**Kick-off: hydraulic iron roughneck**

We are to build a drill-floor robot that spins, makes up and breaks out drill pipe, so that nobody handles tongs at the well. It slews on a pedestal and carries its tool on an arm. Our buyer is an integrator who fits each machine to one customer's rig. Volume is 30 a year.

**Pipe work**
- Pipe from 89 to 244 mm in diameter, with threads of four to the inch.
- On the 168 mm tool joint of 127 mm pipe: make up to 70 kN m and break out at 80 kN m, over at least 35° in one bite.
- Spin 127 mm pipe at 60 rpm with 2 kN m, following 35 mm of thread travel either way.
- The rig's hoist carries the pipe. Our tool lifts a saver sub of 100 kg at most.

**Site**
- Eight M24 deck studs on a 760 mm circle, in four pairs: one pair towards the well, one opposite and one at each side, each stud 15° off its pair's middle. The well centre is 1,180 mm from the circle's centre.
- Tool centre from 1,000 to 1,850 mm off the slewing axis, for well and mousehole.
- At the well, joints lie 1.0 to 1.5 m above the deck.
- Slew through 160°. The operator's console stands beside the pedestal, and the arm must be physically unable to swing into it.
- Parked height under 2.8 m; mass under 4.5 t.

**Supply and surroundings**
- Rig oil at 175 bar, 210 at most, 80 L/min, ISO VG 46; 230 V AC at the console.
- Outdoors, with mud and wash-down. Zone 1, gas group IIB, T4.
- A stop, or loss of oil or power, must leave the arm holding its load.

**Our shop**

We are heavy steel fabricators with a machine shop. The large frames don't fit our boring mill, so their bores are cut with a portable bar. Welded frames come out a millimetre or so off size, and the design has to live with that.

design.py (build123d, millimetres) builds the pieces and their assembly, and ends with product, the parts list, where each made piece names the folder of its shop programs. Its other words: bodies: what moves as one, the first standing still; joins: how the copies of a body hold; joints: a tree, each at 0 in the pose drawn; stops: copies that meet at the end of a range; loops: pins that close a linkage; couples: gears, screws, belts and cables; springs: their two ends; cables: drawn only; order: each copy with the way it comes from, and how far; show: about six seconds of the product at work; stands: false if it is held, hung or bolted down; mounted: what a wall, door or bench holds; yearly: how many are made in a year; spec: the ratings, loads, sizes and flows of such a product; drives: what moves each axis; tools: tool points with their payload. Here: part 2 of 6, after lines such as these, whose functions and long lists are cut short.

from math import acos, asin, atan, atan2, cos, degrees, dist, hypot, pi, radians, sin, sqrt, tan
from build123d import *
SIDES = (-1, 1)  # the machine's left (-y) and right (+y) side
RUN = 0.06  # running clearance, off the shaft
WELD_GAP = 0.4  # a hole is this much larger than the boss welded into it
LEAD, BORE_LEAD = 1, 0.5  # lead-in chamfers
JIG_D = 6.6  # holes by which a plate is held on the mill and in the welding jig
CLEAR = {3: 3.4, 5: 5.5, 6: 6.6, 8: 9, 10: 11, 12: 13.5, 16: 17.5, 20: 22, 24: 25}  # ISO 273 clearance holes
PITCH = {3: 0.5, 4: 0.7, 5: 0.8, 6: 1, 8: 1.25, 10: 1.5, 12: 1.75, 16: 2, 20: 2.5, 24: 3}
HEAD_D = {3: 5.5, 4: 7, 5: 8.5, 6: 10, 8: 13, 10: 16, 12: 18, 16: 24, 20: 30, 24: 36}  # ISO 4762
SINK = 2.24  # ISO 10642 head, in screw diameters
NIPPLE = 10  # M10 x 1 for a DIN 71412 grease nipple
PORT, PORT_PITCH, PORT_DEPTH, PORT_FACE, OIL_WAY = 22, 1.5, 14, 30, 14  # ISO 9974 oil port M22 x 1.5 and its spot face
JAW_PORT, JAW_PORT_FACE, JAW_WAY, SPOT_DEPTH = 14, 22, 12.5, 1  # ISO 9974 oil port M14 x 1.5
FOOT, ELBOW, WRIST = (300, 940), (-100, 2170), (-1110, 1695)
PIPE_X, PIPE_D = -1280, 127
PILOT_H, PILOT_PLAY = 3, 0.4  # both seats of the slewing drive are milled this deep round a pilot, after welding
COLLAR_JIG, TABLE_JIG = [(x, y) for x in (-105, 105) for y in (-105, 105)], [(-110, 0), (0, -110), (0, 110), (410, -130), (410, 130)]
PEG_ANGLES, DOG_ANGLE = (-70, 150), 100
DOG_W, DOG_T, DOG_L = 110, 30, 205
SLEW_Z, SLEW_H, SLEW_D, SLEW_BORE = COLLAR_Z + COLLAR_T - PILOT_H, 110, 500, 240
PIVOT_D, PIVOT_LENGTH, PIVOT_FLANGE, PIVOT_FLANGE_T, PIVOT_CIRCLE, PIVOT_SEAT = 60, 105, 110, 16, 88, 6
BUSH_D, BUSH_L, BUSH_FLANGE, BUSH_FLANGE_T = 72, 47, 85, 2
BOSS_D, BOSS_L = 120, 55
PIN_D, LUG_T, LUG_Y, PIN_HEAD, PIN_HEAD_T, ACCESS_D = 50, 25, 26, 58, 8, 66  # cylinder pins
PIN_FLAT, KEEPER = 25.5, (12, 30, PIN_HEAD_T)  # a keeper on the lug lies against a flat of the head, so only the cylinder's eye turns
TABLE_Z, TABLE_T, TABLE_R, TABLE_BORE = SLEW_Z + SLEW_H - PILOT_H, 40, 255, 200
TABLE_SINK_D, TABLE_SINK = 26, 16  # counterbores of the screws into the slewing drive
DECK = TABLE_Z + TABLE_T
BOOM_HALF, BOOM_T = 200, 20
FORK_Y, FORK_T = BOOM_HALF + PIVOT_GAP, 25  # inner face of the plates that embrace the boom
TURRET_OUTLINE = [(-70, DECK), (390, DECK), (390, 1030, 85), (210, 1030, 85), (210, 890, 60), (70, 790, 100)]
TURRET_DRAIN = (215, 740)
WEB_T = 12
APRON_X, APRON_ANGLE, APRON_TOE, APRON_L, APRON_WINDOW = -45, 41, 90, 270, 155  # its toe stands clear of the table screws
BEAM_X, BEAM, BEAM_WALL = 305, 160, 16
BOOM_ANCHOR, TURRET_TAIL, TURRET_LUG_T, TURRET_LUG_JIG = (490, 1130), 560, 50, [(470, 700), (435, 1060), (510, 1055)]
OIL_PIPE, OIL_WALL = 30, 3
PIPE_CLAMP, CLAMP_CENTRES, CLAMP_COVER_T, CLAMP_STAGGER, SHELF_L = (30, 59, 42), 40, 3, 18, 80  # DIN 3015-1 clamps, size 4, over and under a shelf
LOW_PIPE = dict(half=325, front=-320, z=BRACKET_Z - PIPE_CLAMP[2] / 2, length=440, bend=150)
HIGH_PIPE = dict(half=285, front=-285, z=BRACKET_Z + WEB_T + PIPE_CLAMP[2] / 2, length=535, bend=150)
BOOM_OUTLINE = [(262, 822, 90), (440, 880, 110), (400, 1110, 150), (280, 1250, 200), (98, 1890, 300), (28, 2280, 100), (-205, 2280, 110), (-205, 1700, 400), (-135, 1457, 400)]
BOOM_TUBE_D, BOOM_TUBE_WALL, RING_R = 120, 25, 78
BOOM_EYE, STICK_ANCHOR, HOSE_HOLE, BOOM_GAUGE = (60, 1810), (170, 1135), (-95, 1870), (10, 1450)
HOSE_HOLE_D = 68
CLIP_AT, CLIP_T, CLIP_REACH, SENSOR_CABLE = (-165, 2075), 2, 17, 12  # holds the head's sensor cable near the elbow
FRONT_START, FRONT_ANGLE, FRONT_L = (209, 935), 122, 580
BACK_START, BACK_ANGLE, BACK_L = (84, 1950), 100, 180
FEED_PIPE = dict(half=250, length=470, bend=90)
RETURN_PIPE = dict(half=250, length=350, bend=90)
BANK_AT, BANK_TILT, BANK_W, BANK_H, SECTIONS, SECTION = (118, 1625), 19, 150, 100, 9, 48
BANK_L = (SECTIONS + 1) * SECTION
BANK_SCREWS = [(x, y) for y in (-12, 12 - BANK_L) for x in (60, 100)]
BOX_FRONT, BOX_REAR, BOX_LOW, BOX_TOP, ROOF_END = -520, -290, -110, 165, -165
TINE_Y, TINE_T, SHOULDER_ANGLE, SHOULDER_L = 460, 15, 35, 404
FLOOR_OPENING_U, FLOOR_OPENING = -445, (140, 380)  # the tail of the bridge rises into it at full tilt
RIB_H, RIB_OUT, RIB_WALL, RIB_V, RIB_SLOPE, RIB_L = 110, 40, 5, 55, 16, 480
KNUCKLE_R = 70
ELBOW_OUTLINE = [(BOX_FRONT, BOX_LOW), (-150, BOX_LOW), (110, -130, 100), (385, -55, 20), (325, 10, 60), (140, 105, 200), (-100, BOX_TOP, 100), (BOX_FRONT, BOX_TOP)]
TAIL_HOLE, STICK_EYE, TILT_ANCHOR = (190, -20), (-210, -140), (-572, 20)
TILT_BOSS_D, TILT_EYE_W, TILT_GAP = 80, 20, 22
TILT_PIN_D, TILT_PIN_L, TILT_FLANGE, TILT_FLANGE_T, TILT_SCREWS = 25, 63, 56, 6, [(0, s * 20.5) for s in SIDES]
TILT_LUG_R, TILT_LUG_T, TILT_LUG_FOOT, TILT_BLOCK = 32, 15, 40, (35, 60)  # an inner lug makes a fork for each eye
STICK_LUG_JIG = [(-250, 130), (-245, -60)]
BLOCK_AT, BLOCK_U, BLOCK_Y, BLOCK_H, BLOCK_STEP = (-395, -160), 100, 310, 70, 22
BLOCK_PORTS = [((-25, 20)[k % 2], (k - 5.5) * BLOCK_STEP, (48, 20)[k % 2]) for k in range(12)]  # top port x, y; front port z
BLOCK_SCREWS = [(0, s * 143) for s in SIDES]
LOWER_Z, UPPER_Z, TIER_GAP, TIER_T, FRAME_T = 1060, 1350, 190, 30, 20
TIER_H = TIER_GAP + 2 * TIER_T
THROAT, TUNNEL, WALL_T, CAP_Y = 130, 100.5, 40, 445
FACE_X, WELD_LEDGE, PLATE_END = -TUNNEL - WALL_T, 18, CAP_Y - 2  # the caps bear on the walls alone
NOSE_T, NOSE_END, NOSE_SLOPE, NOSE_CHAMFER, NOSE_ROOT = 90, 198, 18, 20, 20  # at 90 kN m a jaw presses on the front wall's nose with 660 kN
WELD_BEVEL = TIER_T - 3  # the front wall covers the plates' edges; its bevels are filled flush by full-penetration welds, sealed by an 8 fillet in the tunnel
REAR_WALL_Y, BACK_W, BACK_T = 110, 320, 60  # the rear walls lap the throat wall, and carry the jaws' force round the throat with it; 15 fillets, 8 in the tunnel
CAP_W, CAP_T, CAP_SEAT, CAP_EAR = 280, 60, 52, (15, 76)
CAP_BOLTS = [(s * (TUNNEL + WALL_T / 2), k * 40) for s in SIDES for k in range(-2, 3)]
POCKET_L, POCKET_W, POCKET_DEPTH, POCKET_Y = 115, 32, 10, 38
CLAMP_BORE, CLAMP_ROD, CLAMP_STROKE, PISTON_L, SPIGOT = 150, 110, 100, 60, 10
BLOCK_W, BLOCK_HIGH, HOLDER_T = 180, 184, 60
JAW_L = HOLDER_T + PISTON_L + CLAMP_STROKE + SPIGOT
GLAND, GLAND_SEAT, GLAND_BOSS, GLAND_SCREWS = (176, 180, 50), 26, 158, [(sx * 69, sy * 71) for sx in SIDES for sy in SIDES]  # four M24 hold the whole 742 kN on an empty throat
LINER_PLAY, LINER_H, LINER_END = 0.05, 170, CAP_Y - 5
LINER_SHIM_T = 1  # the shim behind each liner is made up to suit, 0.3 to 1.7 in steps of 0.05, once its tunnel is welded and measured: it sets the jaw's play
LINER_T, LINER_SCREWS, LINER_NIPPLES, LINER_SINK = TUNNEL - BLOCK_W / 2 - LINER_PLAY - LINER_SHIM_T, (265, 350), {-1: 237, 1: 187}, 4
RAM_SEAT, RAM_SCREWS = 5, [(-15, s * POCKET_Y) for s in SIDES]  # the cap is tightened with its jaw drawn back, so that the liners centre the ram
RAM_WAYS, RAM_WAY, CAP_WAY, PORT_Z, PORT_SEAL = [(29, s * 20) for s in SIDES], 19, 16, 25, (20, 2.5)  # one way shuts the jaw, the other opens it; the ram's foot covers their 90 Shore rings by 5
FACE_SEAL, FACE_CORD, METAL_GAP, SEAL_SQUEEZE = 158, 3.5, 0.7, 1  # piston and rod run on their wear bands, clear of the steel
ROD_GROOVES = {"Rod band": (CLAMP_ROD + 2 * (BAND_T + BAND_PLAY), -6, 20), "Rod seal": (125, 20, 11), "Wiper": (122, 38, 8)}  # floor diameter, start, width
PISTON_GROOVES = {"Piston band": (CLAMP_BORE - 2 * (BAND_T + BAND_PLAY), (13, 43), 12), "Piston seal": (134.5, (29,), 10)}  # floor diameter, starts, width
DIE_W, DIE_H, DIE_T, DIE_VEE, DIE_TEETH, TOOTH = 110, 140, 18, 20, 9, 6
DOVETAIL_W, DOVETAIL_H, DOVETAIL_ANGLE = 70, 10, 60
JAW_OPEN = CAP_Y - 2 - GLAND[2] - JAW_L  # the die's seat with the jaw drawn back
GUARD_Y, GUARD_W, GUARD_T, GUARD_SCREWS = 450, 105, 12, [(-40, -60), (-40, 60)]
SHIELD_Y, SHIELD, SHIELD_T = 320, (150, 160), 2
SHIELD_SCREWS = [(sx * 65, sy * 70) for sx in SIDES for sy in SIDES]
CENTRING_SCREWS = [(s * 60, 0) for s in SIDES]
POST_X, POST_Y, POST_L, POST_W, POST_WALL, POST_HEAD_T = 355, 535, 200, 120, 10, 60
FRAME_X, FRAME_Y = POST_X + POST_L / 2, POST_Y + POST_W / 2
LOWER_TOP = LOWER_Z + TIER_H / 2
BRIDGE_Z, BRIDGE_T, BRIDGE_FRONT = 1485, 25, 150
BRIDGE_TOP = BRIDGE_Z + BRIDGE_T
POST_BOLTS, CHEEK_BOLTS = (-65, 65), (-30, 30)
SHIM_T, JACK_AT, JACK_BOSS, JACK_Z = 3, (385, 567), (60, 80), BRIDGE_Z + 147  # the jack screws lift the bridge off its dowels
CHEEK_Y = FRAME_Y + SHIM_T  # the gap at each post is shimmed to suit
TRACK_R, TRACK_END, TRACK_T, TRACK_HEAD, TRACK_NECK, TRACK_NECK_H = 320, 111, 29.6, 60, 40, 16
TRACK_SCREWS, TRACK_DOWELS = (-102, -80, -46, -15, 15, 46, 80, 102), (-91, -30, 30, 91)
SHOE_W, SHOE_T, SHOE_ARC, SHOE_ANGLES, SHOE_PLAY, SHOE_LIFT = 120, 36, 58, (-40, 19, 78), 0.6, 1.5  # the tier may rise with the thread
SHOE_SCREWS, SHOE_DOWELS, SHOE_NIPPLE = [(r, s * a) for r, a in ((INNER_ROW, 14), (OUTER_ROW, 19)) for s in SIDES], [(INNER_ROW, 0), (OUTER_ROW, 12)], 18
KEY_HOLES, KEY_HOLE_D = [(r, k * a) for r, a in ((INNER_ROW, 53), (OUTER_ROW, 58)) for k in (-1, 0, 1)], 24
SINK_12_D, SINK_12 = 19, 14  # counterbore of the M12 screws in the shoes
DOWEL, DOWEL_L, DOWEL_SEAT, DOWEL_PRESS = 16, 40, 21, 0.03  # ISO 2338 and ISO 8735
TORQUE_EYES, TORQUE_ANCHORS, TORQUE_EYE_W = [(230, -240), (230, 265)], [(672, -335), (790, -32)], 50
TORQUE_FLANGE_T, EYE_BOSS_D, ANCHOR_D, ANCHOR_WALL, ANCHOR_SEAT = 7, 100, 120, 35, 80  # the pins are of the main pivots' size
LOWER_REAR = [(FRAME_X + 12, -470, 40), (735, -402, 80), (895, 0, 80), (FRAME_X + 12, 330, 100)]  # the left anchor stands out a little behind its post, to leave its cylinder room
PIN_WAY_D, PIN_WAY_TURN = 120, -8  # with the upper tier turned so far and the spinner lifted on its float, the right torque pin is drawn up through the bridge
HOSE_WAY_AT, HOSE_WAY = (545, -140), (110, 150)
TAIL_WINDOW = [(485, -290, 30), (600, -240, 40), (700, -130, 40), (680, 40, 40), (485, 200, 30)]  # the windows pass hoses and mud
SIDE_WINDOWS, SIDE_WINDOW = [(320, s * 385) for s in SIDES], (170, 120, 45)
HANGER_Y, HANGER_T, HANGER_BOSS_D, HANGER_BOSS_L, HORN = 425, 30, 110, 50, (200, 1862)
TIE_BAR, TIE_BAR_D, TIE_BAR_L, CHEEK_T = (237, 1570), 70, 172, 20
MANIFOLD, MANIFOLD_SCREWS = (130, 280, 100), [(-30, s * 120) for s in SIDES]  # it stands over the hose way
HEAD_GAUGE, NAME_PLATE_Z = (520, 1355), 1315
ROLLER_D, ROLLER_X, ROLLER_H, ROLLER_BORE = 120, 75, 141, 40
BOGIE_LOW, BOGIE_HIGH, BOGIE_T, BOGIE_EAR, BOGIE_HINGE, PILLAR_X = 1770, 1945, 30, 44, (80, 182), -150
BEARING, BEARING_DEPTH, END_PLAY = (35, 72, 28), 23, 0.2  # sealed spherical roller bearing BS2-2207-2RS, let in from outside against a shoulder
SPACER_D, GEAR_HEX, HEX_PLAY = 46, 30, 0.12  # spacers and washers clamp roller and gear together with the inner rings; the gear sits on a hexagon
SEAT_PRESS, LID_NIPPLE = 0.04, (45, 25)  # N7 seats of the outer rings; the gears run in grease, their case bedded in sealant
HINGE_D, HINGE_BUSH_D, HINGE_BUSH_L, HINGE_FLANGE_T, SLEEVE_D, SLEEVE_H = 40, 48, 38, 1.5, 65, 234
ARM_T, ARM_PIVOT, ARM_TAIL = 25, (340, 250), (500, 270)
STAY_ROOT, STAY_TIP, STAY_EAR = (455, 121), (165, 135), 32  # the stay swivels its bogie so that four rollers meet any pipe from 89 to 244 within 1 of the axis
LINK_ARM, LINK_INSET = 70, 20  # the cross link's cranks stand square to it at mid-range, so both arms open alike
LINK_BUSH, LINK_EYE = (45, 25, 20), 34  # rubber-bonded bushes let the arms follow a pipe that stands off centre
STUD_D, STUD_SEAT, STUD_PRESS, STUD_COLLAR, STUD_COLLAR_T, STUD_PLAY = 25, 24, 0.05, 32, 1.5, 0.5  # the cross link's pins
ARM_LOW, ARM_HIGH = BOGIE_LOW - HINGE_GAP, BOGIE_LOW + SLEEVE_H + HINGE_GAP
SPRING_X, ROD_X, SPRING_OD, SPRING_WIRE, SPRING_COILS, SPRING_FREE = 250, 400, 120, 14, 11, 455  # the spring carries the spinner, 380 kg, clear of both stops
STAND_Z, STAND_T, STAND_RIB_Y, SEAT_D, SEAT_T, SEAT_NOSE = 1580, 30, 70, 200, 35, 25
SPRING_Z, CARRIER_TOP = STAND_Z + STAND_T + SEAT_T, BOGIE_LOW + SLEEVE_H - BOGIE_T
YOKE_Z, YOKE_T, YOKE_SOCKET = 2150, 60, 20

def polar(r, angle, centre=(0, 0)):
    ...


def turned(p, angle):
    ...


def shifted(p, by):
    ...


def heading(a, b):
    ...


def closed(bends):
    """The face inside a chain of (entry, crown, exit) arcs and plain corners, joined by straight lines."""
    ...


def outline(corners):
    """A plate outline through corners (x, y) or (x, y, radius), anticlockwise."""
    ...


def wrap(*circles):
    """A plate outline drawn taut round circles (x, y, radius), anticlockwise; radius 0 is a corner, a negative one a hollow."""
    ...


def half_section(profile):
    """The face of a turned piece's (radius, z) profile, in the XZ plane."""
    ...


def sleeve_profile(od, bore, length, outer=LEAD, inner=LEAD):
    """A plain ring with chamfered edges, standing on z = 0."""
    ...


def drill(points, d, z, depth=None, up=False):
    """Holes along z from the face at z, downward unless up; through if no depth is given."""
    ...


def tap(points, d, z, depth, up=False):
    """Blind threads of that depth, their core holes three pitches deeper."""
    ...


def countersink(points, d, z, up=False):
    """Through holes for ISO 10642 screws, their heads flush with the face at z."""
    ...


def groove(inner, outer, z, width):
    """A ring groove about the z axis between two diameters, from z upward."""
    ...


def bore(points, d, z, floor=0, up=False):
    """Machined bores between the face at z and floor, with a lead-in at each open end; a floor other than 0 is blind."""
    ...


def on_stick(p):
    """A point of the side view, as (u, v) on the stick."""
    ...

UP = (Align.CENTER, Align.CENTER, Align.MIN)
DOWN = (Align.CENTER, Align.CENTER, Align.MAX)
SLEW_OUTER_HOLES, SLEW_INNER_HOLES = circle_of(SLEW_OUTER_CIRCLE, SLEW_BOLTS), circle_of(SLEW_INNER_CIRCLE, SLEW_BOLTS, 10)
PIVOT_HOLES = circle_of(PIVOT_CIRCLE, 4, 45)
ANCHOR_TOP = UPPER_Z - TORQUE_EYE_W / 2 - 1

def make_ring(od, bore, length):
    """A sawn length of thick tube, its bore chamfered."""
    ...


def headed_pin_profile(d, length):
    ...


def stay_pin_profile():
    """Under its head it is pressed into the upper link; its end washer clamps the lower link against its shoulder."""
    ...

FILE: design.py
def link_pin_profile():
    """It is pressed in up to its collar."""
    seat, journal, collar, top = (STUD_D + STUD_PRESS) / 2, (STUD_D - RUN) / 2, STUD_COLLAR / 2, STUD_COLLAR_T + LINK_BUSH[2] + STUD_PLAY
    return [(0, top), (journal - LEAD, top), (journal, top - LEAD), (journal, STUD_COLLAR_T), (collar, STUD_COLLAR_T), (collar, 0), (seat, 0), (seat, LEAD - STUD_SEAT), (seat - LEAD, -STUD_SEAT), (0, -STUD_SEAT)]


CYLINDER_PIN, TURRET_PIN = (headed_pin_profile(PIN_D, 2 * (LUG_Y + t)) for t in (LUG_T, TURRET_LUG_T))
SPINNER_PIN, STAY_PIN, LINK_PIN = headed_pin_profile(HINGE_D, ARM_HIGH - ARM_LOW + 2 * ARM_T), stay_pin_profile(), link_pin_profile()


def make_headed_pin(profile, flat=False):
    with BuildPart() as pin:
        revolve(half_section(profile), Axis.Z)
        tap([(0, 0)], 10, profile[-1][1], 21, up=True)
        if flat:
            split(bisect_by=Plane.YZ.offset(PIN_FLAT), keep=Keep.BOTTOM)
    return pin.part


def make_cylinder_pin():
    return make_headed_pin(CYLINDER_PIN, flat=True)


def make_turret_pin():
    return make_headed_pin(TURRET_PIN, flat=True)


def make_spinner_pin():
    return make_headed_pin(SPINNER_PIN)


def make_stay_pin():
    return make_headed_pin(STAY_PIN)


def make_link_pin():
    with BuildPart() as pin:
        revolve(half_section(LINK_PIN), Axis.Z)
        tap([(0, 0)], 10, LINK_PIN[0][1], 21)
    return pin.part


def make_pin_keeper():
    return make_slab(*KEEPER)


def make_washer(d):
    with BuildPart() as washer:
        Cylinder(d / 2, PIN_HEAD_T, align=UP)
        countersink([(0, 0)], 10, PIN_HEAD_T)
    return washer.part


def make_end_washer():
    return make_washer(PIN_HEAD)


def make_shaft_washer():
    return make_washer(SPACER_D)


# ================================================================ turret
TABLE_SEAT_D = SLEW_D + 40


def make_turntable():
    with BuildPart() as table:
        with BuildSketch():
            add(wrap((0, 0, TABLE_R), (370, 30 - TABLE_R, 30), (TURRET_TAIL - 30, -60, 30), (TURRET_TAIL - 30, 60, 30), (370, TABLE_R - 30, 30)))
            with Locations(Rot(0, 0, DOG_ANGLE)):
                Rectangle(TABLE_R, DOG_W + 30, align=(Align.MIN, Align.CENTER))  # a flat for the stop dog
            Circle(TABLE_BORE / 2, mode=Mode.SUBTRACT)
        extrude(amount=TABLE_T)
        groove(SLEW_BORE - PILOT_PLAY, TABLE_SEAT_D, 0, PILOT_H)
        drill(SLEW_INNER_HOLES, CLEAR[16], TABLE_T)
        drill(SLEW_INNER_HOLES, TABLE_SINK_D, TABLE_T, TABLE_SINK)
        drill(TABLE_JIG, JIG_D, TABLE_T)
    return table.part


def make_stop_dog():
    return make_slab(DOG_W, DOG_L, DOG_T)


def make_turret_side():
    with BuildPart() as plate:
        extrude(outline(TURRET_OUTLINE), FORK_T)
        drill([FOOT], BOSS_D + WELD_GAP, FORK_T)
        drill([TURRET_DRAIN], 40, FORK_T)
    return plate.part


def make_turret_apron():
    with BuildPart() as plate:
        with BuildSketch():
            with Locations((APRON_TOE, 0)):
                Rectangle(APRON_L - APRON_TOE, 2 * FORK_Y, align=(Align.MIN, Align.CENTER))
            with Locations((APRON_WINDOW, 0)):
                RectangleRounded(90, 320, 20, mode=Mode.SUBTRACT)
            with Locations([((x - APRON_X + WEB_T / 2 * sin(radians(APRON_ANGLE))) / cos(radians(APRON_ANGLE)), y) for x, y in SLEW_INNER_HOLES if x > 90]):
                SlotOverall(48, 28, mode=Mode.SUBTRACT)  # ways for the table screws and their key
        extrude(amount=WEB_T)
    return plate.part


def make_box_tube(w, h, wall, length):
    """A length of rectangular hollow section along z."""
    with BuildPart() as tube:
        with BuildSketch():
            RectangleRounded(w, h, 1.5 * wall)
            RectangleRounded(w - 2 * wall, h - 2 * wall, 0.5 * wall, mode=Mode.SUBTRACT)
        extrude(amount=length)
    return tube.part


TURRET_BEAM = (BEAM, BEAM, BEAM_WALL, 2 * FORK_Y)


def make_turret_beam():
    return make_box_tube(*TURRET_BEAM)


def make_turret_lug():
    """It straddles the beam, and its front edge sweeps round the boom's foot."""
    front, back, top, toe = BEAM_X - BEAM / 2, BEAM_X + BEAM / 2, DECK + BEAM, BEAM_X - BEAM / 2 - 35
    with BuildPart() as lug:
        extrude(wrap((toe, DECK, 0), (TURRET_TAIL - 15, DECK, 0), (*BOOM_ANCHOR, 60), (*FOOT, -RING_R - 8), (toe + 30, top + 5, 30)), TURRET_LUG_T)
        extrude(outline([(front, DECK), (back, DECK), (back, top, 1.5 * BEAM_WALL), (front, top, 1.5 * BEAM_WALL)]), TURRET_LUG_T, mode=Mode.SUBTRACT)
        bore([BOOM_ANCHOR], PIN_D, TURRET_LUG_T)
        drill(TURRET_LUG_JIG, JIG_D, TURRET_LUG_T)
    return lug.part


def make_oil_pipe(half, length, bend, **_):
    """A U of steel pipe: its crown on the y axis, its legs toward +x."""
    with BuildPart() as pipe:
        with BuildLine() as path:
            FilletPolyline((length, -half), (0, -half), (0, half), (length, half), radius=bend)
        with BuildSketch(Plane((length, -half, 0), z_dir=(-1, 0, 0))):
            Circle(OIL_PIPE / 2)
            Circle(OIL_PIPE / 2 - OIL_WALL, mode=Mode.SUBTRACT)
        sweep(path=path.line)
    return pipe.part


def make_pressure_pipe():
    return make_oil_pipe(**LOW_PIPE)


def make_tank_pipe():
    return make_oil_pipe(**HIGH_PIPE)


CLAMP_SCREWS = [(0, s * CLAMP_CENTRES / 2) for s in SIDES]


def clamp_seats(under, over):
    return [(CLAMP_STAGGER, under["half"]), (-CLAMP_STAGGER, over["half"])]


def make_shelf(root, thickness, under, over):
    """A bracket from y = root outward, with one oil pipe's clamp under it and another's over it."""
    half, tip = SHELF_L / 2, under["half"] + PIPE_CLAMP[1] / 2 + 5
    with BuildPart() as shelf:
        extrude(outline([(-half, root), (half, root), (half, tip, 10), (-half, tip, 10)]), thickness)
        drill([shifted(p, seat) for seat in clamp_seats(under, over) for p in CLAMP_SCREWS], 6, thickness)
    return shelf.part


def make_turret_bracket():
    return make_shelf(FORK_Y + FORK_T, WEB_T, LOW_PIPE, HIGH_PIPE)


# ================================================================ boom
def make_boom_side():
    with BuildPart() as plate:
        extrude(outline(BOOM_OUTLINE), BOOM_T)
        drill([FOOT, ELBOW], BOOM_TUBE_D + WELD_GAP, BOOM_T)
        drill([BOOM_EYE, STICK_ANCHOR], ACCESS_D, BOOM_T)
        drill([HOSE_HOLE], HOSE_HOLE_D, BOOM_T)
        drill([BOOM_GAUGE], 12, BOOM_T)
        drill([CLIP_AT], 6, BOOM_T)
    return plate.part


def make_boom_front():
    with BuildPart() as plate:
        with BuildSketch():
            Rectangle(FRONT_L, 2 * (BOOM_HALF - BOOM_T), align=(Align.MIN, Align.CENTER))
            with Locations((320, 0), (470, 0)):
                RectangleRounded(75, 260, 25, mode=Mode.SUBTRACT)
            with Locations((125, 0)):
                SlotOverall(160, 120, mode=Mode.SUBTRACT)
        extrude(amount=WEB_T)
    return plate.part


def make_boom_back():
    with BuildPart() as plate:
        Box(BACK_L, 2 * (BOOM_HALF - BOOM_T), WEB_T, align=(Align.MIN, Align.CENTER, Align.MIN))
    return plate.part


def lug_jig(tube, eye):
    return [polar(RING_R + 15, heading(tube, eye), tube), polar(60, heading(eye, tube), eye)]


def make_boom_lug(tube, eye):
    with BuildPart() as lug:
        extrude(wrap((*tube, RING_R), (*eye, 55)), LUG_T)
        drill([tube], BOOM_TUBE_D + WELD_GAP, LUG_T)
        bore([eye], PIN_D, LUG_T)
        drill(lug_jig(tube, eye), JIG_D, LUG_T)
    return lug.part


def make_foot_lug():
    return make_boom_lug(FOOT, STICK_ANCHOR)


def make_crown_lug():
    return make_boom_lug(ELBOW, BOOM_EYE)


def make_feed_pipe():
    return make_oil_pipe(**FEED_PIPE)


def make_return_pipe():
    return make_oil_pipe(**RETURN_PIPE)


def make_boom_bracket():
    return make_shelf(BOOM_HALF, BOOM_T, FEED_PIPE, RETURN_PIPE)


def make_valve_plate():
    with BuildPart() as plate:
        extrude(outline([(-25, -BANK_L - 5, 15), (BANK_W + 5, -BANK_L - 5, 15), (BANK_W + 5, 5, 15), (-25, 5, 15)]), WEB_T)
        drill(BANK_SCREWS, 10, WEB_T)
    return plate.part


# ================================================================ stick
SEAM_U = BOX_FRONT + TINE_T * tan(radians(SHOULDER_ANGLE / 2))  # where the outer faces of tine and shoulder meet
RIB_FRONT = polar(-RIB_L, RIB_SLOPE, (SEAM_U + RIB_OUT / 2 * tan(radians(SHOULDER_ANGLE / 2)), RIB_V))
WRIST_UV = on_stick(WRIST)
TINE_RIB_MITRE = degrees(atan(tan(radians(SHOULDER_ANGLE / 2)) / cos(radians(RIB_SLOPE))))
SHOULDER_RUN = (TINE_Y + TINE_T - FORK_Y - FORK_T) / sin(radians(SHOULDER_ANGLE))
SHOULDER_RIB = (-RIB_OUT / 2 * tan(radians(SHOULDER_ANGLE / 2)), SHOULDER_RUN + RIB_OUT / 2 / tan(radians(SHOULDER_ANGLE)))


def make_elbow_plate():
    with BuildPart() as plate:
        extrude(outline(ELBOW_OUTLINE), FORK_T)
        drill([(0, 0)], BOSS_D + WELD_GAP, FORK_T)
        drill([TAIL_HOLE], 60, FORK_T)
    return plate.part


def make_tine_plate():
    with BuildPart() as plate:
        extrude(wrap((*WRIST_UV, KNUCKLE_R + 6), (-968, -212, -50), (-735, -165, -45), (-645, -112, 40), (-560, -160, -50), (BOX_FRONT, BOX_LOW, 0), (BOX_FRONT, BOX_TOP, 0), (BOX_FRONT - 15, BOX_TOP, 0), (-1035, -75, 62)), TINE_T)
        drill([WRIST_UV], PIVOT_D + 6, TINE_T)
    return plate.part


def make_knuckle():
    low, high = (polar(s * RIB_H / 2, RIB_SLOPE + 90, RIB_FRONT) for s in SIDES)
    with BuildPart() as knuckle:
        extrude(wrap((*WRIST_UV, KNUCKLE_R), (*polar(35, RIB_SLOPE - 90, polar(-5, RIB_SLOPE, low)), -35), (*low, 0), (*high, 0), (*polar(50, RIB_SLOPE - 90, polar(-55, RIB_SLOPE, high)), 50)), RIB_OUT)
        bore([WRIST_UV], PIVOT_D, RIB_OUT)
        drill([shifted(p, WRIST_UV) for p in PIVOT_HOLES], 10, RIB_OUT)
    return knuckle.part


def make_mitred_tube(w, h, wall, start, end, start_mitre=0, end_mitre=0, end_bevel=0):
    """Rectangular hollow section along z from start to end; a mitre leans a cut across x, a bevel across y."""
    with BuildPart() as tube:
        with Locations((0, 0, start - h)):
            add(make_box_tube(w, h, wall, end - start + 2 * h))
        split(bisect_by=Plane((0, 0, start), z_dir=(-tan(radians(start_mitre)), 0, 1)))
        split(bisect_by=Plane((0, 0, end), z_dir=(tan(radians(end_mitre)), tan(radians(end_bevel)), -1)))
    return tube.part


LEFT_TINE_RIB, RIGHT_TINE_RIB = ((RIB_OUT, RIB_H, RIB_WALL, 0, RIB_L, 0, s * TINE_RIB_MITRE, RIB_SLOPE) for s in SIDES)
SHOULDER_TUBE = (RIB_OUT, RIB_H, RIB_WALL, *SHOULDER_RIB, -SHOULDER_ANGLE / 2, 90 - SHOULDER_ANGLE)


def make_left_tine_rib():
    return make_mitred_tube(*LEFT_TINE_RIB)


def make_right_tine_rib():
    return make_mitred_tube(*RIGHT_TINE_RIB)


def make_shoulder_rib():
    return make_mitred_tube(*SHOULDER_TUBE)


def make_shoulder_plate():
    with BuildPart() as plate:
        with BuildSketch():
            with Locations((0, BOX_LOW)):
                Rectangle(SHOULDER_L, BOX_TOP - BOX_LOW, align=Align.MIN)
            with Locations((230, -55)):
                RectangleRounded(200, 64, 20, mode=Mode.SUBTRACT)
        extrude(amount=TINE_T)
    return plate.part


def make_stick_bulkhead():
    with BuildPart() as plate:
        with BuildSketch():
            with Locations((0, BOX_LOW)):
                Rectangle(2 * TINE_Y, BOX_TOP - BOX_LOW, align=(Align.CENTER, Align.MIN))
            with Locations((0, (BOX_LOW + BOX_TOP) / 2)):
                SlotOverall(300, 150, mode=Mode.SUBTRACT)  # hand hole
        extrude(amount=WEB_T)
    return plate.part


def make_stick_diaphragm():
    with BuildPart() as plate:
        with Locations((0, BOX_LOW)):
            Box(2 * FORK_Y, BOX_TOP - BOX_LOW, BOOM_T, align=(Align.CENTER, Align.MIN, Align.MIN))
    return plate.part


def stick_plan(rear):
    """The box of the stick seen along v, from its front to u = rear."""
    wide = TINE_Y + TINE_T
    narrow = wide - (rear - SEAM_U) * tan(radians(SHOULDER_ANGLE))
    return outline([(BOX_FRONT - WEB_T, -wide), (SEAM_U, -wide), (rear, -narrow), (rear, narrow), (SEAM_U, wide), (BOX_FRONT - WEB_T, wide)])


def make_stick_roof():
    with BuildPart() as plate:
        extrude(stick_plan(ROOF_END), WEB_T)
        drill([shifted(p, BLOCK_AT) for p in BLOCK_SCREWS], 10, WEB_T)
    return plate.part


def make_stick_floor():
    with BuildPart() as plate:
        with BuildSketch():
            add(stick_plan(BOX_REAR))
            with Locations((FLOOR_OPENING_U, 0)):
                RectangleRounded(*FLOOR_OPENING, 30, mode=Mode.SUBTRACT)
        extrude(amount=WEB_T)
    return plate.part


def make_stick_lug():
    with BuildPart() as lug:
        extrude(wrap((BOX_REAR, BOX_TOP, 0), (BOX_REAR, BOX_LOW + 20, 0), (*STICK_EYE, 50), (ROOF_END - 40, BOX_TOP, 0)), LUG_T)
        bore([STICK_EYE], PIN_D, LUG_T)
        drill(STICK_LUG_JIG, JIG_D, LUG_T)
    return lug.part


TILT_Y = HANGER_Y - TILT_GAP / 2
TILT_BOSS = sleeve_profile(TILT_BOSS_D, TILT_PIN_D, TINE_Y - HANGER_Y, inner=0)


def make_tilt_lug():
    with BuildPart() as lug:
        extrude(wrap((0, 0, TILT_LUG_R), (TILT_LUG_FOOT, -TILT_LUG_R, 0), (TILT_LUG_FOOT, TILT_LUG_R, 0)), TILT_LUG_T)
        drill([(0, 0)], TILT_PIN_D, TILT_LUG_T)
        drill(TILT_SCREWS, 5, TILT_LUG_T)
    return lug.part


def make_tilt_block():
    return make_slab(*TILT_BLOCK, TILT_GAP + TILT_LUG_T)


def make_tilt_boss():
    with BuildPart() as boss:
        revolve(half_section(TILT_BOSS), Axis.Z)
    return boss.part


def oil_port(seat, d, face, reach):
    """A port at seat, whose z points out of the metal: spot face, thread, and its core hole as far as reach."""
    with Locations(seat):
        drill([(0, 0)], face, 0, SPOT_DEPTH)
        drill([(0, 0)], d, 0, PORT_DEPTH)
        drill([(0, 0)], d - PORT_PITCH, 0, reach)
        with Locations((0, 0, -reach)):
            Cone(0, (d - PORT_PITCH) / 2, 0.3 * (d - PORT_PITCH), align=DOWN, mode=Mode.SUBTRACT)  # the drill's point


BLOCK_TOP_SEATS = [Pos(x, y, BLOCK_H) for x, y, _ in BLOCK_PORTS]
BLOCK_FRONT_SEATS = [Pos(-BLOCK_U / 2, y, z) * Rot(0, -90, 0) for _, y, z in BLOCK_PORTS]


def make_hose_block():
    with BuildPart() as block:
        Box(BLOCK_U, BLOCK_Y, BLOCK_H, align=UP)
        drill(BLOCK_SCREWS, CLEAR[10], BLOCK_H)
        for top, front, (x, _, z) in zip(BLOCK_TOP_SEATS, BLOCK_FRONT_SEATS, BLOCK_PORTS):
            oil_port(top, PORT, PORT_FACE, BLOCK_H - z + 2)
            oil_port(front, PORT, PORT_FACE, BLOCK_U / 2 + x + 3)
    return block.part


# ================================================================ wrench
WALL_X = TUNNEL + WALL_T
WALL_ENDS = [(0, y) for x, y in CAP_BOLTS if x > 0]
RIGHT_EDGE = [(-TUNNEL, PLATE_END), (-TUNNEL, THROAT), (THROAT, THROAT, THROAT)]
THROAT_EDGE = RIGHT_EDGE + [(x, -y, *radius) for x, y, *radius in RIGHT_EDGE[::-1]]
TRACK_HOLES, TRACK_DOWEL_HOLES = ([polar(TRACK_R, a) for a in angles] for angles in (TRACK_SCREWS, TRACK_DOWELS))
SHOE_HOLES, SHOE_DOWEL_HOLES = ([polar(r, a) for r, a in holes] for holes in (SHOE_SCREWS, SHOE_DOWELS))
DOWEL_HOLE = DOWEL - DOWEL_PRESS
TORQUE_HOLES, ANCHOR_HOLES = ([shifted(p, centre) for centre in centres for p in PIVOT_HOLES] for centres in (TORQUE_EYES, TORQUE_ANCHORS))


def make_lower_plate():
    left = [(WALL_X + WELD_LEDGE, -PLATE_END), (245, -FRAME_Y - 12), (FRAME_X + 12, -FRAME_Y - 12, 12)]
    with BuildPart() as plate:
        with BuildSketch():
            add(outline(THROAT_EDGE + left + LOWER_REAR + [(x, -y, *radius) for x, y, *radius in left[::-1]]))
            add(outline(TAIL_WINDOW), mode=Mode.SUBTRACT)
            with Locations(SIDE_WINDOWS):
                RectangleRounded(*SIDE_WINDOW, mode=Mode.SUBTRACT)
        extrude(amount=TIER_T)
        drill(TORQUE_ANCHORS, ANCHOR_D + WELD_GAP, TIER_T)
        drill([polar(r, a) for r, a in KEY_HOLES], KEY_HOLE_D, TIER_T)
        countersink(TRACK_HOLES, 12, 0, up=True)
        drill(TRACK_DOWEL_HOLES, DOWEL_HOLE, TIER_T)
    return plate.part


def make_upper_plate():
    rear = [(245, -PLATE_END, 20), (378, -388, 20), (420, -200, 100), (420, 180, 100), (235, PLATE_END, 40)]
    with BuildPart() as plate:
        extrude(outline(THROAT_EDGE + rear), TIER_T)
        drill(TORQUE_EYES, PIVOT_D + 6, TIER_T)
        drill(TORQUE_HOLES, 8, TIER_T)
        drill([turned(p, a) for a in SHOE_ANGLES for p in SHOE_HOLES], 12, TIER_T)
        drill([turned(p, a) for a in SHOE_ANGLES for p in SHOE_DOWEL_HOLES], DOWEL_HOLE, TIER_T)
    return plate.part


FRONT_WALL_HOLES = {10: [(GUARD_Y + z, y) for z, y in GUARD_SCREWS], 5: [(SHIELD_Y + z, y) for z, y in SHIELD_SCREWS]}


def wall_face(s, z):
    """A place on the outer face of the front (-1) or rear (1) wall."""
    return Pos(s * WALL_T / 2, 0, z) * Rot(0, 90 * s, 0)


def wall_holes(s):
    """In one side of a jaw's tunnel: the cap's threads in its end, and its liner's screws and grease way."""
    tap(WALL_ENDS, 20, CAP_Y, 32)
    with Locations([wall_face(s, z) for z in LINER_SCREWS]):
        CounterSinkHole(CLEAR[8] / 2, SINK * 8 / 2 + LINER_SINK, counter_sink_angle=90)
    with Locations(wall_face(s, LINER_NIPPLES[s])):
        drill([(0, 0)], NIPPLE, 0, 10)
        drill([(0, 0)], NIPPLE - 1, 0)


def front_wall_plan():
    """Its x runs into the tunnel and its y out along it."""
    inside, nose = WALL_T / 2, WALL_T / 2 - NOSE_T
    front = [(-inside, CAP_Y), (-inside, NOSE_END + NOSE_SLOPE, NOSE_ROOT), (nose, NOSE_END), (nose, THROAT + NOSE_CHAMFER), (nose + NOSE_CHAMFER, THROAT)]
    return outline([(inside, THROAT), (inside, CAP_Y), *front])


def make_front_wall():
    with BuildPart() as wall:
        extrude(Plane.XZ * front_wall_plan(), TIER_H / 2, both=True)
        chamfer(wall.edges().filter_by(Axis.Z).group_by(Axis.X)[-1], WELD_BEVEL)
        wall_holes(-1)
        for d, holes in FRONT_WALL_HOLES.items():
            with Locations([Pos(0, y, 0) * wall_face(-1, z) for z, y in holes]):
                tap([(0, 0)], d, 0, 2 * d)
    return wall.part


def make_rear_wall():
    with BuildPart() as wall:
        with Locations((0, 0, REAR_WALL_Y)):
            Box(WALL_T, TIER_GAP, CAP_Y - REAR_WALL_Y, align=UP)
        wall_holes(1)
    return wall.part


def make_liner():
    """Its x runs out along the tunnel from the pipe's axis."""
    with BuildPart() as liner:
        with Locations((THROAT, 0)):
            Box(LINER_END - THROAT, LINER_H, LINER_T, align=(Align.MIN, Align.CENTER, Align.MIN))
        drill([(x, 0) for x in LINER_SCREWS], 8, LINER_T)
        drill([(x, 0) for x in LINER_NIPPLES.values()], NIPPLE - 1, LINER_T)
    return liner.part


def make_liner_shim():
    """It backs the whole liner, and passes its screws and its grease."""
    with BuildPart() as shim:
        with BuildSketch():
            with Locations(((THROAT + LINER_END) / 2, 0)):
                RectangleRounded(LINER_END - THROAT, LINER_H, 2)
            with Locations([(x, 0) for x in (*LINER_SCREWS, *LINER_NIPPLES.values())]):
                Circle(CLEAR[8] / 2, mode=Mode.SUBTRACT)
        extrude(amount=LINER_SHIM_T)
    return shim.part


def make_throat_wall():
    with BuildPart() as wall:
        Box(BACK_W, TIER_GAP, BACK_T, align=UP)
        tap(CENTRING_SCREWS, 10, 0, 22, up=True)
    return wall.part


def make_centring_plate():
    with BuildPart() as plate:
        with BuildSketch():
            RectangleRounded(190, 180, 10)
        extrude(amount=WEB_T)
        countersink(CENTRING_SCREWS, 10, WEB_T)
    return plate.part


def make_frame_side():
    with BuildPart() as plate:
        Box(POST_L, TIER_GAP, FRAME_T, align=UP)
    return plate.part


def make_frame_back():
    with BuildPart() as plate:
        with BuildSketch():
            Rectangle(2 * (FRAME_Y - FRAME_T), TIER_GAP)
            with Locations([(s * 280, 0) for s in SIDES]):
                SlotOverall(320, 110, mode=Mode.SUBTRACT)  # hose ways
        extrude(amount=FRAME_T)
    return plate.part


def make_corner_bar():
    with BuildPart() as bar:
        Box(20, 20, TIER_GAP, align=UP)
    return bar.part


def make_guard():
    with BuildPart() as guard:
        with BuildSketch():
            RectangleRounded(GUARD_W, TIER_H, 6)
        extrude(amount=GUARD_T)
        countersink(GUARD_SCREWS, 10, GUARD_T)
    return guard.part


def make_shield():
    with BuildPart() as plate:
        with BuildSketch():
            RectangleRounded(*SHIELD, 4)
            with Locations(SHIELD_SCREWS):
                Circle(CLEAR[5] / 2, mode=Mode.SUBTRACT)
        extrude(amount=SHIELD_T)
    return plate.part


SEAL_GROOVE = (FACE_SEAL - 0.8, FACE_SEAL + 9.2, 2.7)  # inner and outer diameter, depth
PORT_SEAL_SEAT = (PORT_SEAL[0] + 2 * PORT_SEAL[1], 1.9)  # diameter, depth
CAP_PORT_X = CAP_W / 2 + CAP_EAR[0]
CAP_PORT_SEATS = [Pos(CAP_PORT_X, y, PORT_Z) * Rot(0, 90, 0) for _, y in RAM_WAYS]


def make_clamp_cap():
    with BuildPart() as cap:
        with BuildSketch():
            Rectangle(CAP_W, TIER_H)
            Rectangle(CAP_PORT_X, CAP_EAR[1], align=(Align.MIN, Align.CENTER))  # the ports' threads lie outside the row of bolts
        extrude(amount=CAP_T)
        drill([(0, 0)], CLAMP_ROD + 0.2, RAM_SEAT)
        drill(RAM_WAYS, PORT_SEAL_SEAT[0], RAM_SEAT + PORT_SEAL_SEAT[1])
        drill(RAM_WAYS, CAP_WAY, PORT_Z + JAW_WAY / 2 + 5)
        drill(CAP_BOLTS, CLEAR[20], CAP_T)
        drill(CAP_BOLTS, 33, CAP_T, CAP_T - CAP_SEAT)
        with BuildSketch(Plane.XY.offset(CAP_T)):
            with Locations([(0, s * POCKET_Y) for s in SIDES]):
                SlotOverall(POCKET_L, POCKET_W)
        extrude(amount=-POCKET_DEPTH, mode=Mode.SUBTRACT)
        drill(RAM_SCREWS, CLEAR[16], CAP_T)
        for seat, (x, _) in zip(CAP_PORT_SEATS, RAM_WAYS):
            oil_port(seat, JAW_PORT, JAW_PORT_FACE, CAP_PORT_X - x - 6)
    return cap.part


GLAND_BORE, GLAND_SPIGOT = CLAMP_ROD + METAL_GAP, CLAMP_BORE - RUN


def make_clamp_gland():
    """It stands on the jaw's end face, z = 0, with its spigot in the bore."""
    with BuildPart() as gland:
        Box(*GLAND[:2], GLAND_SEAT, align=UP)
        Cylinder(GLAND_BOSS / 2, GLAND[2], align=UP)
        Cylinder(GLAND_SPIGOT / 2, SPIGOT, align=DOWN)
        drill([(0, 0)], GLAND_BORE, GLAND[2])
        for floor, start, width in ROD_GROOVES.values():
            groove(CLAMP_ROD, floor, start, width)
        drill(GLAND_SCREWS, CLEAR[24], GLAND_SEAT)
    return gland.part

RAM_L = CAP_Y + RAM_SEAT - JAW_OPEN - HOLDER_T
PISTON_Z, RAM_COLLAR, RAM_NOSE = RAM_L - PISTON_L, (126, 10), (40, 2)  # collar and nose stop the jaw, and leave room for oil round them


def ram_profile():
    """From the piston's nose down to the foot, z = 0."""
    piston, rod, collar, nose = (CLAMP_BORE - METAL_GAP) / 2, (CLAMP_ROD - RUN) / 2, RAM_COLLAR[0] / 2, RAM_NOSE[0] / 2
    top, under = RAM_L - RAM_NOSE[1], PISTON_Z + RAM_COLLAR[1]
    head = [(0, RAM_L), (nose, RAM_L), (nose, top), (piston - LEAD, top), (piston, top - LEAD), (piston, under + LEAD), (piston - LEAD, under)]
    return head + [(collar, under), (collar, PISTON_Z), (rod, PISTON_Z), (rod, 4), (rod - 1.5, 0), (0, 0)]


def make_clamp_ram():
    shut, opening = RAM_WAYS
    with BuildPart() as ram:
        revolve(half_section(ram_profile()), Axis.Z)
        for floor, starts, width in PISTON_GROOVES.values():
            for start in starts:
                groove(floor, CLAMP_BORE, PISTON_Z + start, width)
        drill([shut], RAM_WAY, RAM_L)
        drill([opening], RAM_WAY, PISTON_Z + RAM_COLLAR[1] + 5)
        with Locations(Rot(0, 0, heading((0, 0), opening)) * Pos(hypot(*opening), 0, PISTON_Z + RAM_COLLAR[1] / 2) * Rot(0, 90, 0)):
            drill([(0, 0)], 8, 0, up=True)
        tap(RAM_SCREWS, 16, 0, 30, up=True)
    return ram.part


DIE_STOPS = [(0, s * (DIE_H / 2 + HEAD_D[12] / 2 + 0.1)) for s in SIDES]
UNDERCUT = DOVETAIL_H / tan(radians(DOVETAIL_ANGLE))
JAW_BORE = [(0, -HOLDER_T), (CLAMP_BORE / 2, -HOLDER_T), (CLAMP_BORE / 2, 1.5 - JAW_L), (CLAMP_BORE / 2 + 1.5, -JAW_L), (0, -JAW_L)]


def make_die_holder():
    half, (inner, outer, depth) = DOVETAIL_W / 2, SEAL_GROOVE
    with BuildPart() as holder:
        Box(BLOCK_W, BLOCK_HIGH, JAW_L, align=DOWN)
        with BuildSketch(Plane.XZ):
            Polygon((-half, -DOVETAIL_H), (half, -DOVETAIL_H), (half - UNDERCUT, 0), (UNDERCUT - half, 0), align=None)
        extrude(amount=BLOCK_HIGH / 2, both=True, mode=Mode.SUBTRACT)
        tap(DIE_STOPS, 12, -DOVETAIL_H, 24)
        revolve(half_section(JAW_BORE), Axis.Z, mode=Mode.SUBTRACT)
        groove(inner, outer, -JAW_L, depth)
        tap(GLAND_SCREWS, 24, -JAW_L, 40, up=True)
    return holder.part


DIE_TIPS = [((k + 0.5) * TOOTH, DIE_T + (k + 0.5) * TOOTH * tan(radians(DIE_VEE))) for k in range(DIE_TEETH)]
DIE_ROOTS = [(0, DIE_TIPS[0][1] - TOOTH / 2)] + [((a + c - d + b) / 2, (b + d - c + a) / 2) for (a, b), (c, d) in zip(DIE_TIPS, DIE_TIPS[1:])]
DIE_TAIL = (DOVETAIL_W / 2 - 0.25, DOVETAIL_H - 0.2)


def make_die():
    foot, deep = DIE_TAIL
    teeth = [p for pair in zip(DIE_ROOTS, DIE_TIPS) for p in pair]
    half = [*teeth, (DIE_W / 2, DIE_TIPS[-1][1]), (DIE_W / 2, 0), (foot - deep / tan(radians(DOVETAIL_ANGLE)), 0), (foot, -deep)]
    with BuildPart() as die:
        with BuildSketch(Plane.XZ):
            Polygon(*[(-x, z) for x, z in half[1:]], *half[::-1], align=None)
        extrude(amount=DIE_H / 2, both=True)
    return die.part


def sector(inner, outer, half_angle):
    """Part of a ring about the origin, symmetric about +x."""
    return closed([(polar(outer, -half_angle), (outer, 0), polar(outer, half_angle)), (polar(inner, half_angle), (inner, 0), polar(inner, -half_angle))])


def track_band(width, half_angle):
    return sector(TRACK_R - width / 2, TRACK_R + width / 2, half_angle)


def make_guide_track():
    with BuildPart() as track:
        extrude(track_band(TRACK_NECK, TRACK_END), TRACK_NECK_H)
        extrude(Pos(0, 0, TRACK_NECK_H) * track_band(TRACK_HEAD, TRACK_END), TRACK_T - TRACK_NECK_H)
        drill(TRACK_HOLES, 12, TRACK_T)
        drill(TRACK_DOWEL_HOLES, DOWEL, TRACK_T)
    return track.part


SHOE_WEB = UPPER_Z - TIER_H / 2 - LOWER_TOP - TRACK_T  # between the rail and the upper tier
SHOE_ROOM = (TRACK_HEAD + SHOE_PLAY, TRACK_T - TRACK_NECK_H + SHOE_LIFT)  # width and height of the slot for the rail's head
SHOE_MOUTH = TRACK_NECK + 2
SHOE_NIPPLE_SEAT = Pos(TRACK_R + SHOE_W / 2, 0, -SHOE_NIPPLE) * Rot(0, 90, 0)


def make_guide_shoe():
    """It hangs from z = 0."""
    (wide, high), around = SHOE_ROOM, 2 * TRACK_R
    with BuildPart() as shoe:
        extrude(Pos(0, 0, -SHOE_T) * track_band(SHOE_W, SHOE_ARC / 2), SHOE_T)
        groove(around - wide, around + wide, -SHOE_WEB - high, high)
        groove(around - SHOE_MOUTH, around + SHOE_MOUTH, -SHOE_T, SHOE_T - SHOE_WEB)
        drill(SHOE_HOLES, CLEAR[12], 0)
        drill(SHOE_HOLES, SINK_12_D, SINK_12 - SHOE_T)
        drill(SHOE_DOWEL_HOLES, DOWEL, 0)
        with Locations(SHOE_NIPPLE_SEAT):
            drill([(0, 0)], NIPPLE, 0, 10)
            drill([(0, 0)], NIPPLE - 1, 0, SHOE_W / 2)
    return shoe.part


EYE_BOSS = (EYE_BOSS_D, PIVOT_D, (TIER_GAP - TORQUE_EYE_W) / 2 - 1)
ANCHOR_FOOT_L = ANCHOR_TOP - LOWER_TOP + TIER_H
ANCHOR_HEAD = (ANCHOR_D, PIVOT_D, BRIDGE_Z - UPPER_Z - TORQUE_EYE_W / 2 - 1)
HANGER_BOSS = (HANGER_BOSS_D, BUSH_D, HANGER_BOSS_L)


def make_eye_boss():
    return make_ring(*EYE_BOSS)


def make_anchor_foot():
    """A thick tube through both plates of the lower tier, with the anchor pin's seat in its top; it drains, and the pin is driven out through it."""
    with BuildPart() as foot:
        with BuildSketch():
            Circle(ANCHOR_D / 2)
            Circle(ANCHOR_D / 2 - ANCHOR_WALL, mode=Mode.SUBTRACT)
        extrude(amount=ANCHOR_FOOT_L)
        bore([(0, 0)], PIVOT_D, ANCHOR_FOOT_L, ANCHOR_FOOT_L - ANCHOR_SEAT)
    return foot.part


def make_anchor_head():
    return make_ring(*ANCHOR_HEAD)


def make_hanger_boss():
    return make_ring(*HANGER_BOSS)


# ================================================================ head frame
POST = (POST_L, POST_W, POST_WALL, BRIDGE_Z - POST_HEAD_T - LOWER_TOP)
PLATE_HOLES = [(x, NAME_PLATE_Z - LOWER_TOP + z) for z, x in SHIELD_SCREWS]


def make_post():
    with BuildPart() as post:
        add(make_box_tube(*POST))
        with Locations([Pos(x, -POST_W / 2, z) * Rot(90, 0, 0) for x, z in PLATE_HOLES]):
            drill([(0, 0)], 5, 0, POST_WALL)
    return post.part


def make_post_head():
    with BuildPart() as head:
        Box(POST_L, POST_W, POST_HEAD_T, align=UP)
        drill([(x, 0) for x in POST_BOLTS], 20, POST_HEAD_T)
        drill([(0, 0)], DOWEL_HOLE, POST_HEAD_T)
        with Locations([Pos(x, -POST_W / 2, POST_HEAD_T / 2) * Rot(90, 0, 0) for x in CHEEK_BOLTS]):
            drill([(0, 0)], 16, 0, 26)
            drill([(0, 0)], 16 - PITCH[16], 0, 32)
    return head.part


BRIDGE_BOLTS = [(POST_X + x, s * POST_Y) for s in SIDES for x in POST_BOLTS]
BRIDGE_DOWELS, JACKS = [(POST_X, s * POST_Y) for s in SIDES], [(JACK_AT[0], s * JACK_AT[1]) for s in SIDES]
MANIFOLD_HOLES = [shifted(p, HOSE_WAY_AT) for p in MANIFOLD_SCREWS]
SPINNER_POSTS = [(SPRING_X, 0), (ROD_X, 0)]


def make_bridge():
    rear = [(FRAME_X, -470, 40), (740, -402, 80), (740, -130, 40), (860, -110, 60), (860, 30, 60), (FRAME_X, 150, 60)]
    with BuildPart() as bridge:
        with BuildSketch():
            add(outline([(BRIDGE_FRONT, -470, 20), (215, -CHEEK_Y), (FRAME_X, -CHEEK_Y), *rear, (FRAME_X, CHEEK_Y), (215, CHEEK_Y), (BRIDGE_FRONT, 470, 20)]))
            with Locations(HOSE_WAY_AT):
                RectangleRounded(*HOSE_WAY, 30, mode=Mode.SUBTRACT)
        extrude(amount=BRIDGE_T)
        drill(TORQUE_ANCHORS, PIVOT_D + 6, BRIDGE_T)
        drill([turned(TORQUE_EYES[1], PIN_WAY_TURN)], PIN_WAY_D, BRIDGE_T)
        drill(BRIDGE_BOLTS + JACKS, CLEAR[20], BRIDGE_T)
        drill(BRIDGE_DOWELS, DOWEL, BRIDGE_T)
        drill(ANCHOR_HOLES, 8, BRIDGE_T)
        drill(MANIFOLD_HOLES, 10, BRIDGE_T)
        countersink(SPINNER_POSTS, 12, 0, up=True)
    return bridge.part


def make_jack_boss():
    d, high = JACK_BOSS
    with BuildPart() as boss:
        Cylinder(d / 2, high, align=UP)
        drill([(0, 0)], 20, high)
        drill([(0, 0)], CLEAR[20], high / 2)
    return boss.part


def make_cheek_shim():
    with BuildPart() as shim:
        with BuildSketch():
            RectangleRounded(120, POST_HEAD_T - 4, 5)
            with Locations([(x, 0) for x in CHEEK_BOLTS]):
                Circle(CLEAR[16] / 2, mode=Mode.SUBTRACT)
        extrude(amount=SHIM_T)
    return shim.part


HEAD_WRIST = (WRIST[0] - PIPE_X, WRIST[1])


def make_hanger():
    with BuildPart() as hanger:
        extrude(wrap((195, BRIDGE_TOP, 0), (380, BRIDGE_TOP, 0), (380, BRIDGE_TOP + 25, 0), (340, 1710, -90), (*HORN, 32), (*HEAD_WRIST, 80)), HANGER_T)
        drill([HEAD_WRIST], HANGER_BOSS_D + WELD_GAP, HANGER_T)
        drill([HORN], TILT_PIN_D, HANGER_T)
    return hanger.part


CHEEK_HOLES = [(POST_X + x, BRIDGE_Z - POST_HEAD_T / 2) for x in CHEEK_BOLTS]


def make_cheek():
    low = BRIDGE_Z - POST_HEAD_T
    with BuildPart() as cheek:
        extrude(outline([(215, low, 15), (FRAME_X - 20, low, 15), (FRAME_X - 20, 1515, 15), (380, 1560, 20), (305, 1565, 25), (262, 1655, 45), (155, 1618, 45), (175, 1530, 40), (215, 1490, 20)]), CHEEK_T)
        drill([TIE_BAR], TIE_BAR_D + WELD_GAP, CHEEK_T)
        drill(CHEEK_HOLES, CLEAR[16], CHEEK_T)
    return cheek.part


TIE_BAR_PROFILE = [(0, TIE_BAR_L), (TIE_BAR_D / 2 - 4, TIE_BAR_L), (TIE_BAR_D / 2, TIE_BAR_L - 4), (TIE_BAR_D / 2, 0), (0, 0)]


def make_tie_bar():
    with BuildPart() as bar:
        revolve(half_section(TIE_BAR_PROFILE), Axis.Z)
    return bar.part


def make_gauge_bracket():
    with BuildPart() as bracket:
        extrude(wrap((FRAME_X, HEAD_GAUGE[1] - 70, 0), (*HEAD_GAUGE, 50), (FRAME_X, HEAD_GAUGE[1] + 70, 0)), WEB_T)
        drill([HEAD_GAUGE], 12, WEB_T)
    return bracket.part


def make_stand_rib():
    with BuildPart() as rib:
        extrude(outline([(BRIDGE_FRONT + 15, BRIDGE_TOP), (FRAME_X, BRIDGE_TOP), (FRAME_X - 20, STAND_Z), (BRIDGE_FRONT + 15, STAND_Z)]), FRAME_T)
    return rib.part


def make_stand_plate():
    with BuildPart() as plate:
        extrude(outline([(145, -92, 30), (FRAME_X, -92, 30), (FRAME_X, 92, 30), (145, 92, 30)]), STAND_T)
        bore(SPINNER_POSTS[:1], PIVOT_D, STAND_T)
        bore(SPINNER_POSTS[1:], HINGE_D, STAND_T)
    return plate.part


SPRING_SEAT = [(30.7, SEAT_T + SEAT_NOSE), (42, SEAT_T + SEAT_NOSE), (44, SEAT_T + SEAT_NOSE - 2), (44, SEAT_T), (SEAT_D / 2 - 25, SEAT_T), (SEAT_D / 2, SEAT_T - 12), (SEAT_D / 2, 0), (30.7, 0), (30.2, 0.5), (30.2, SEAT_T + SEAT_NOSE - 0.5)]


def make_spring_seat():
    with BuildPart() as seat:
        revolve(half_section(SPRING_SEAT), Axis.Z)
    return seat.part


GUIDE_L = YOKE_Z + YOKE_SOCKET - BRIDGE_TOP


def make_guide_bar(d):
    with BuildPart() as bar:
        Cylinder((d - RUN) / 2, GUIDE_L, align=UP)
        for z, up in ((0, True), (GUIDE_L, False)):
            drill([(0, 0)], 12, z, 26, up)
            drill([(0, 0)], 12 - PITCH[12], z, 32, up)
    return bar.part


def make_spinner_post():
    return make_guide_bar(PIVOT_D)


def make_spinner_rod():
    return make_guide_bar(HINGE_D)


def make_yoke():
    with BuildPart() as yoke:
        extrude(wrap((SPRING_X, 0, 48), (ROD_X, 0, 36)), YOKE_T)
        bore(SPINNER_POSTS[:1], PIVOT_D, 0, YOKE_SOCKET, up=True)
        bore(SPINNER_POSTS[1:], HINGE_D, 0, YOKE_SOCKET, up=True)
        drill(SPINNER_POSTS, CLEAR[12], YOKE_T)
    return yoke.part


def make_float_spring():
    with BuildPart() as spring:
        with BuildSketch():
            Circle(SPRING_OD / 2)
            Circle(SPRING_OD / 2 - SPRING_WIRE, mode=Mode.SUBTRACT)
        extrude(amount=CARRIER_TOP - SPRING_Z)
    return spring.part


# ================================================================ spinner
ARM_PIVOTS = [(ARM_PIVOT[0], s * ARM_PIVOT[1]) for s in SIDES]
STAY_ROOTS, STAY_TIPS = ([(x, s * y) for s in SIDES] for x, y in (STAY_ROOT, STAY_TIP))
LINK_HOLES = [(ARM_PIVOT[0] + s * LINK_ARM, ARM_PIVOT[1] - LINK_INSET) for s in SIDES]
LINK_ENDS = [(x, s * y) for s, (x, y) in zip(SIDES, LINK_HOLES)]
ROLLERS, BEARING_SEAT = [(s * ROLLER_X, 0) for s in SIDES], BEARING[1] - SEAT_PRESS
CARRIER_JIG = [(340, s * 140) for s in SIDES]


def make_carrier_plate(middle, *rear):
    with BuildPart() as plate:
        extrude(wrap((SPRING_X, 0, 85), (*ARM_PIVOTS[0], BOGIE_EAR), *rear, (*ARM_PIVOTS[1], BOGIE_EAR)), BOGIE_T)
        drill([*ARM_PIVOTS, (ROD_X, 0)], SLEEVE_D + WELD_GAP, BOGIE_T)
        drill([(SPRING_X, 0)], middle, BOGIE_T)
    return plate.part
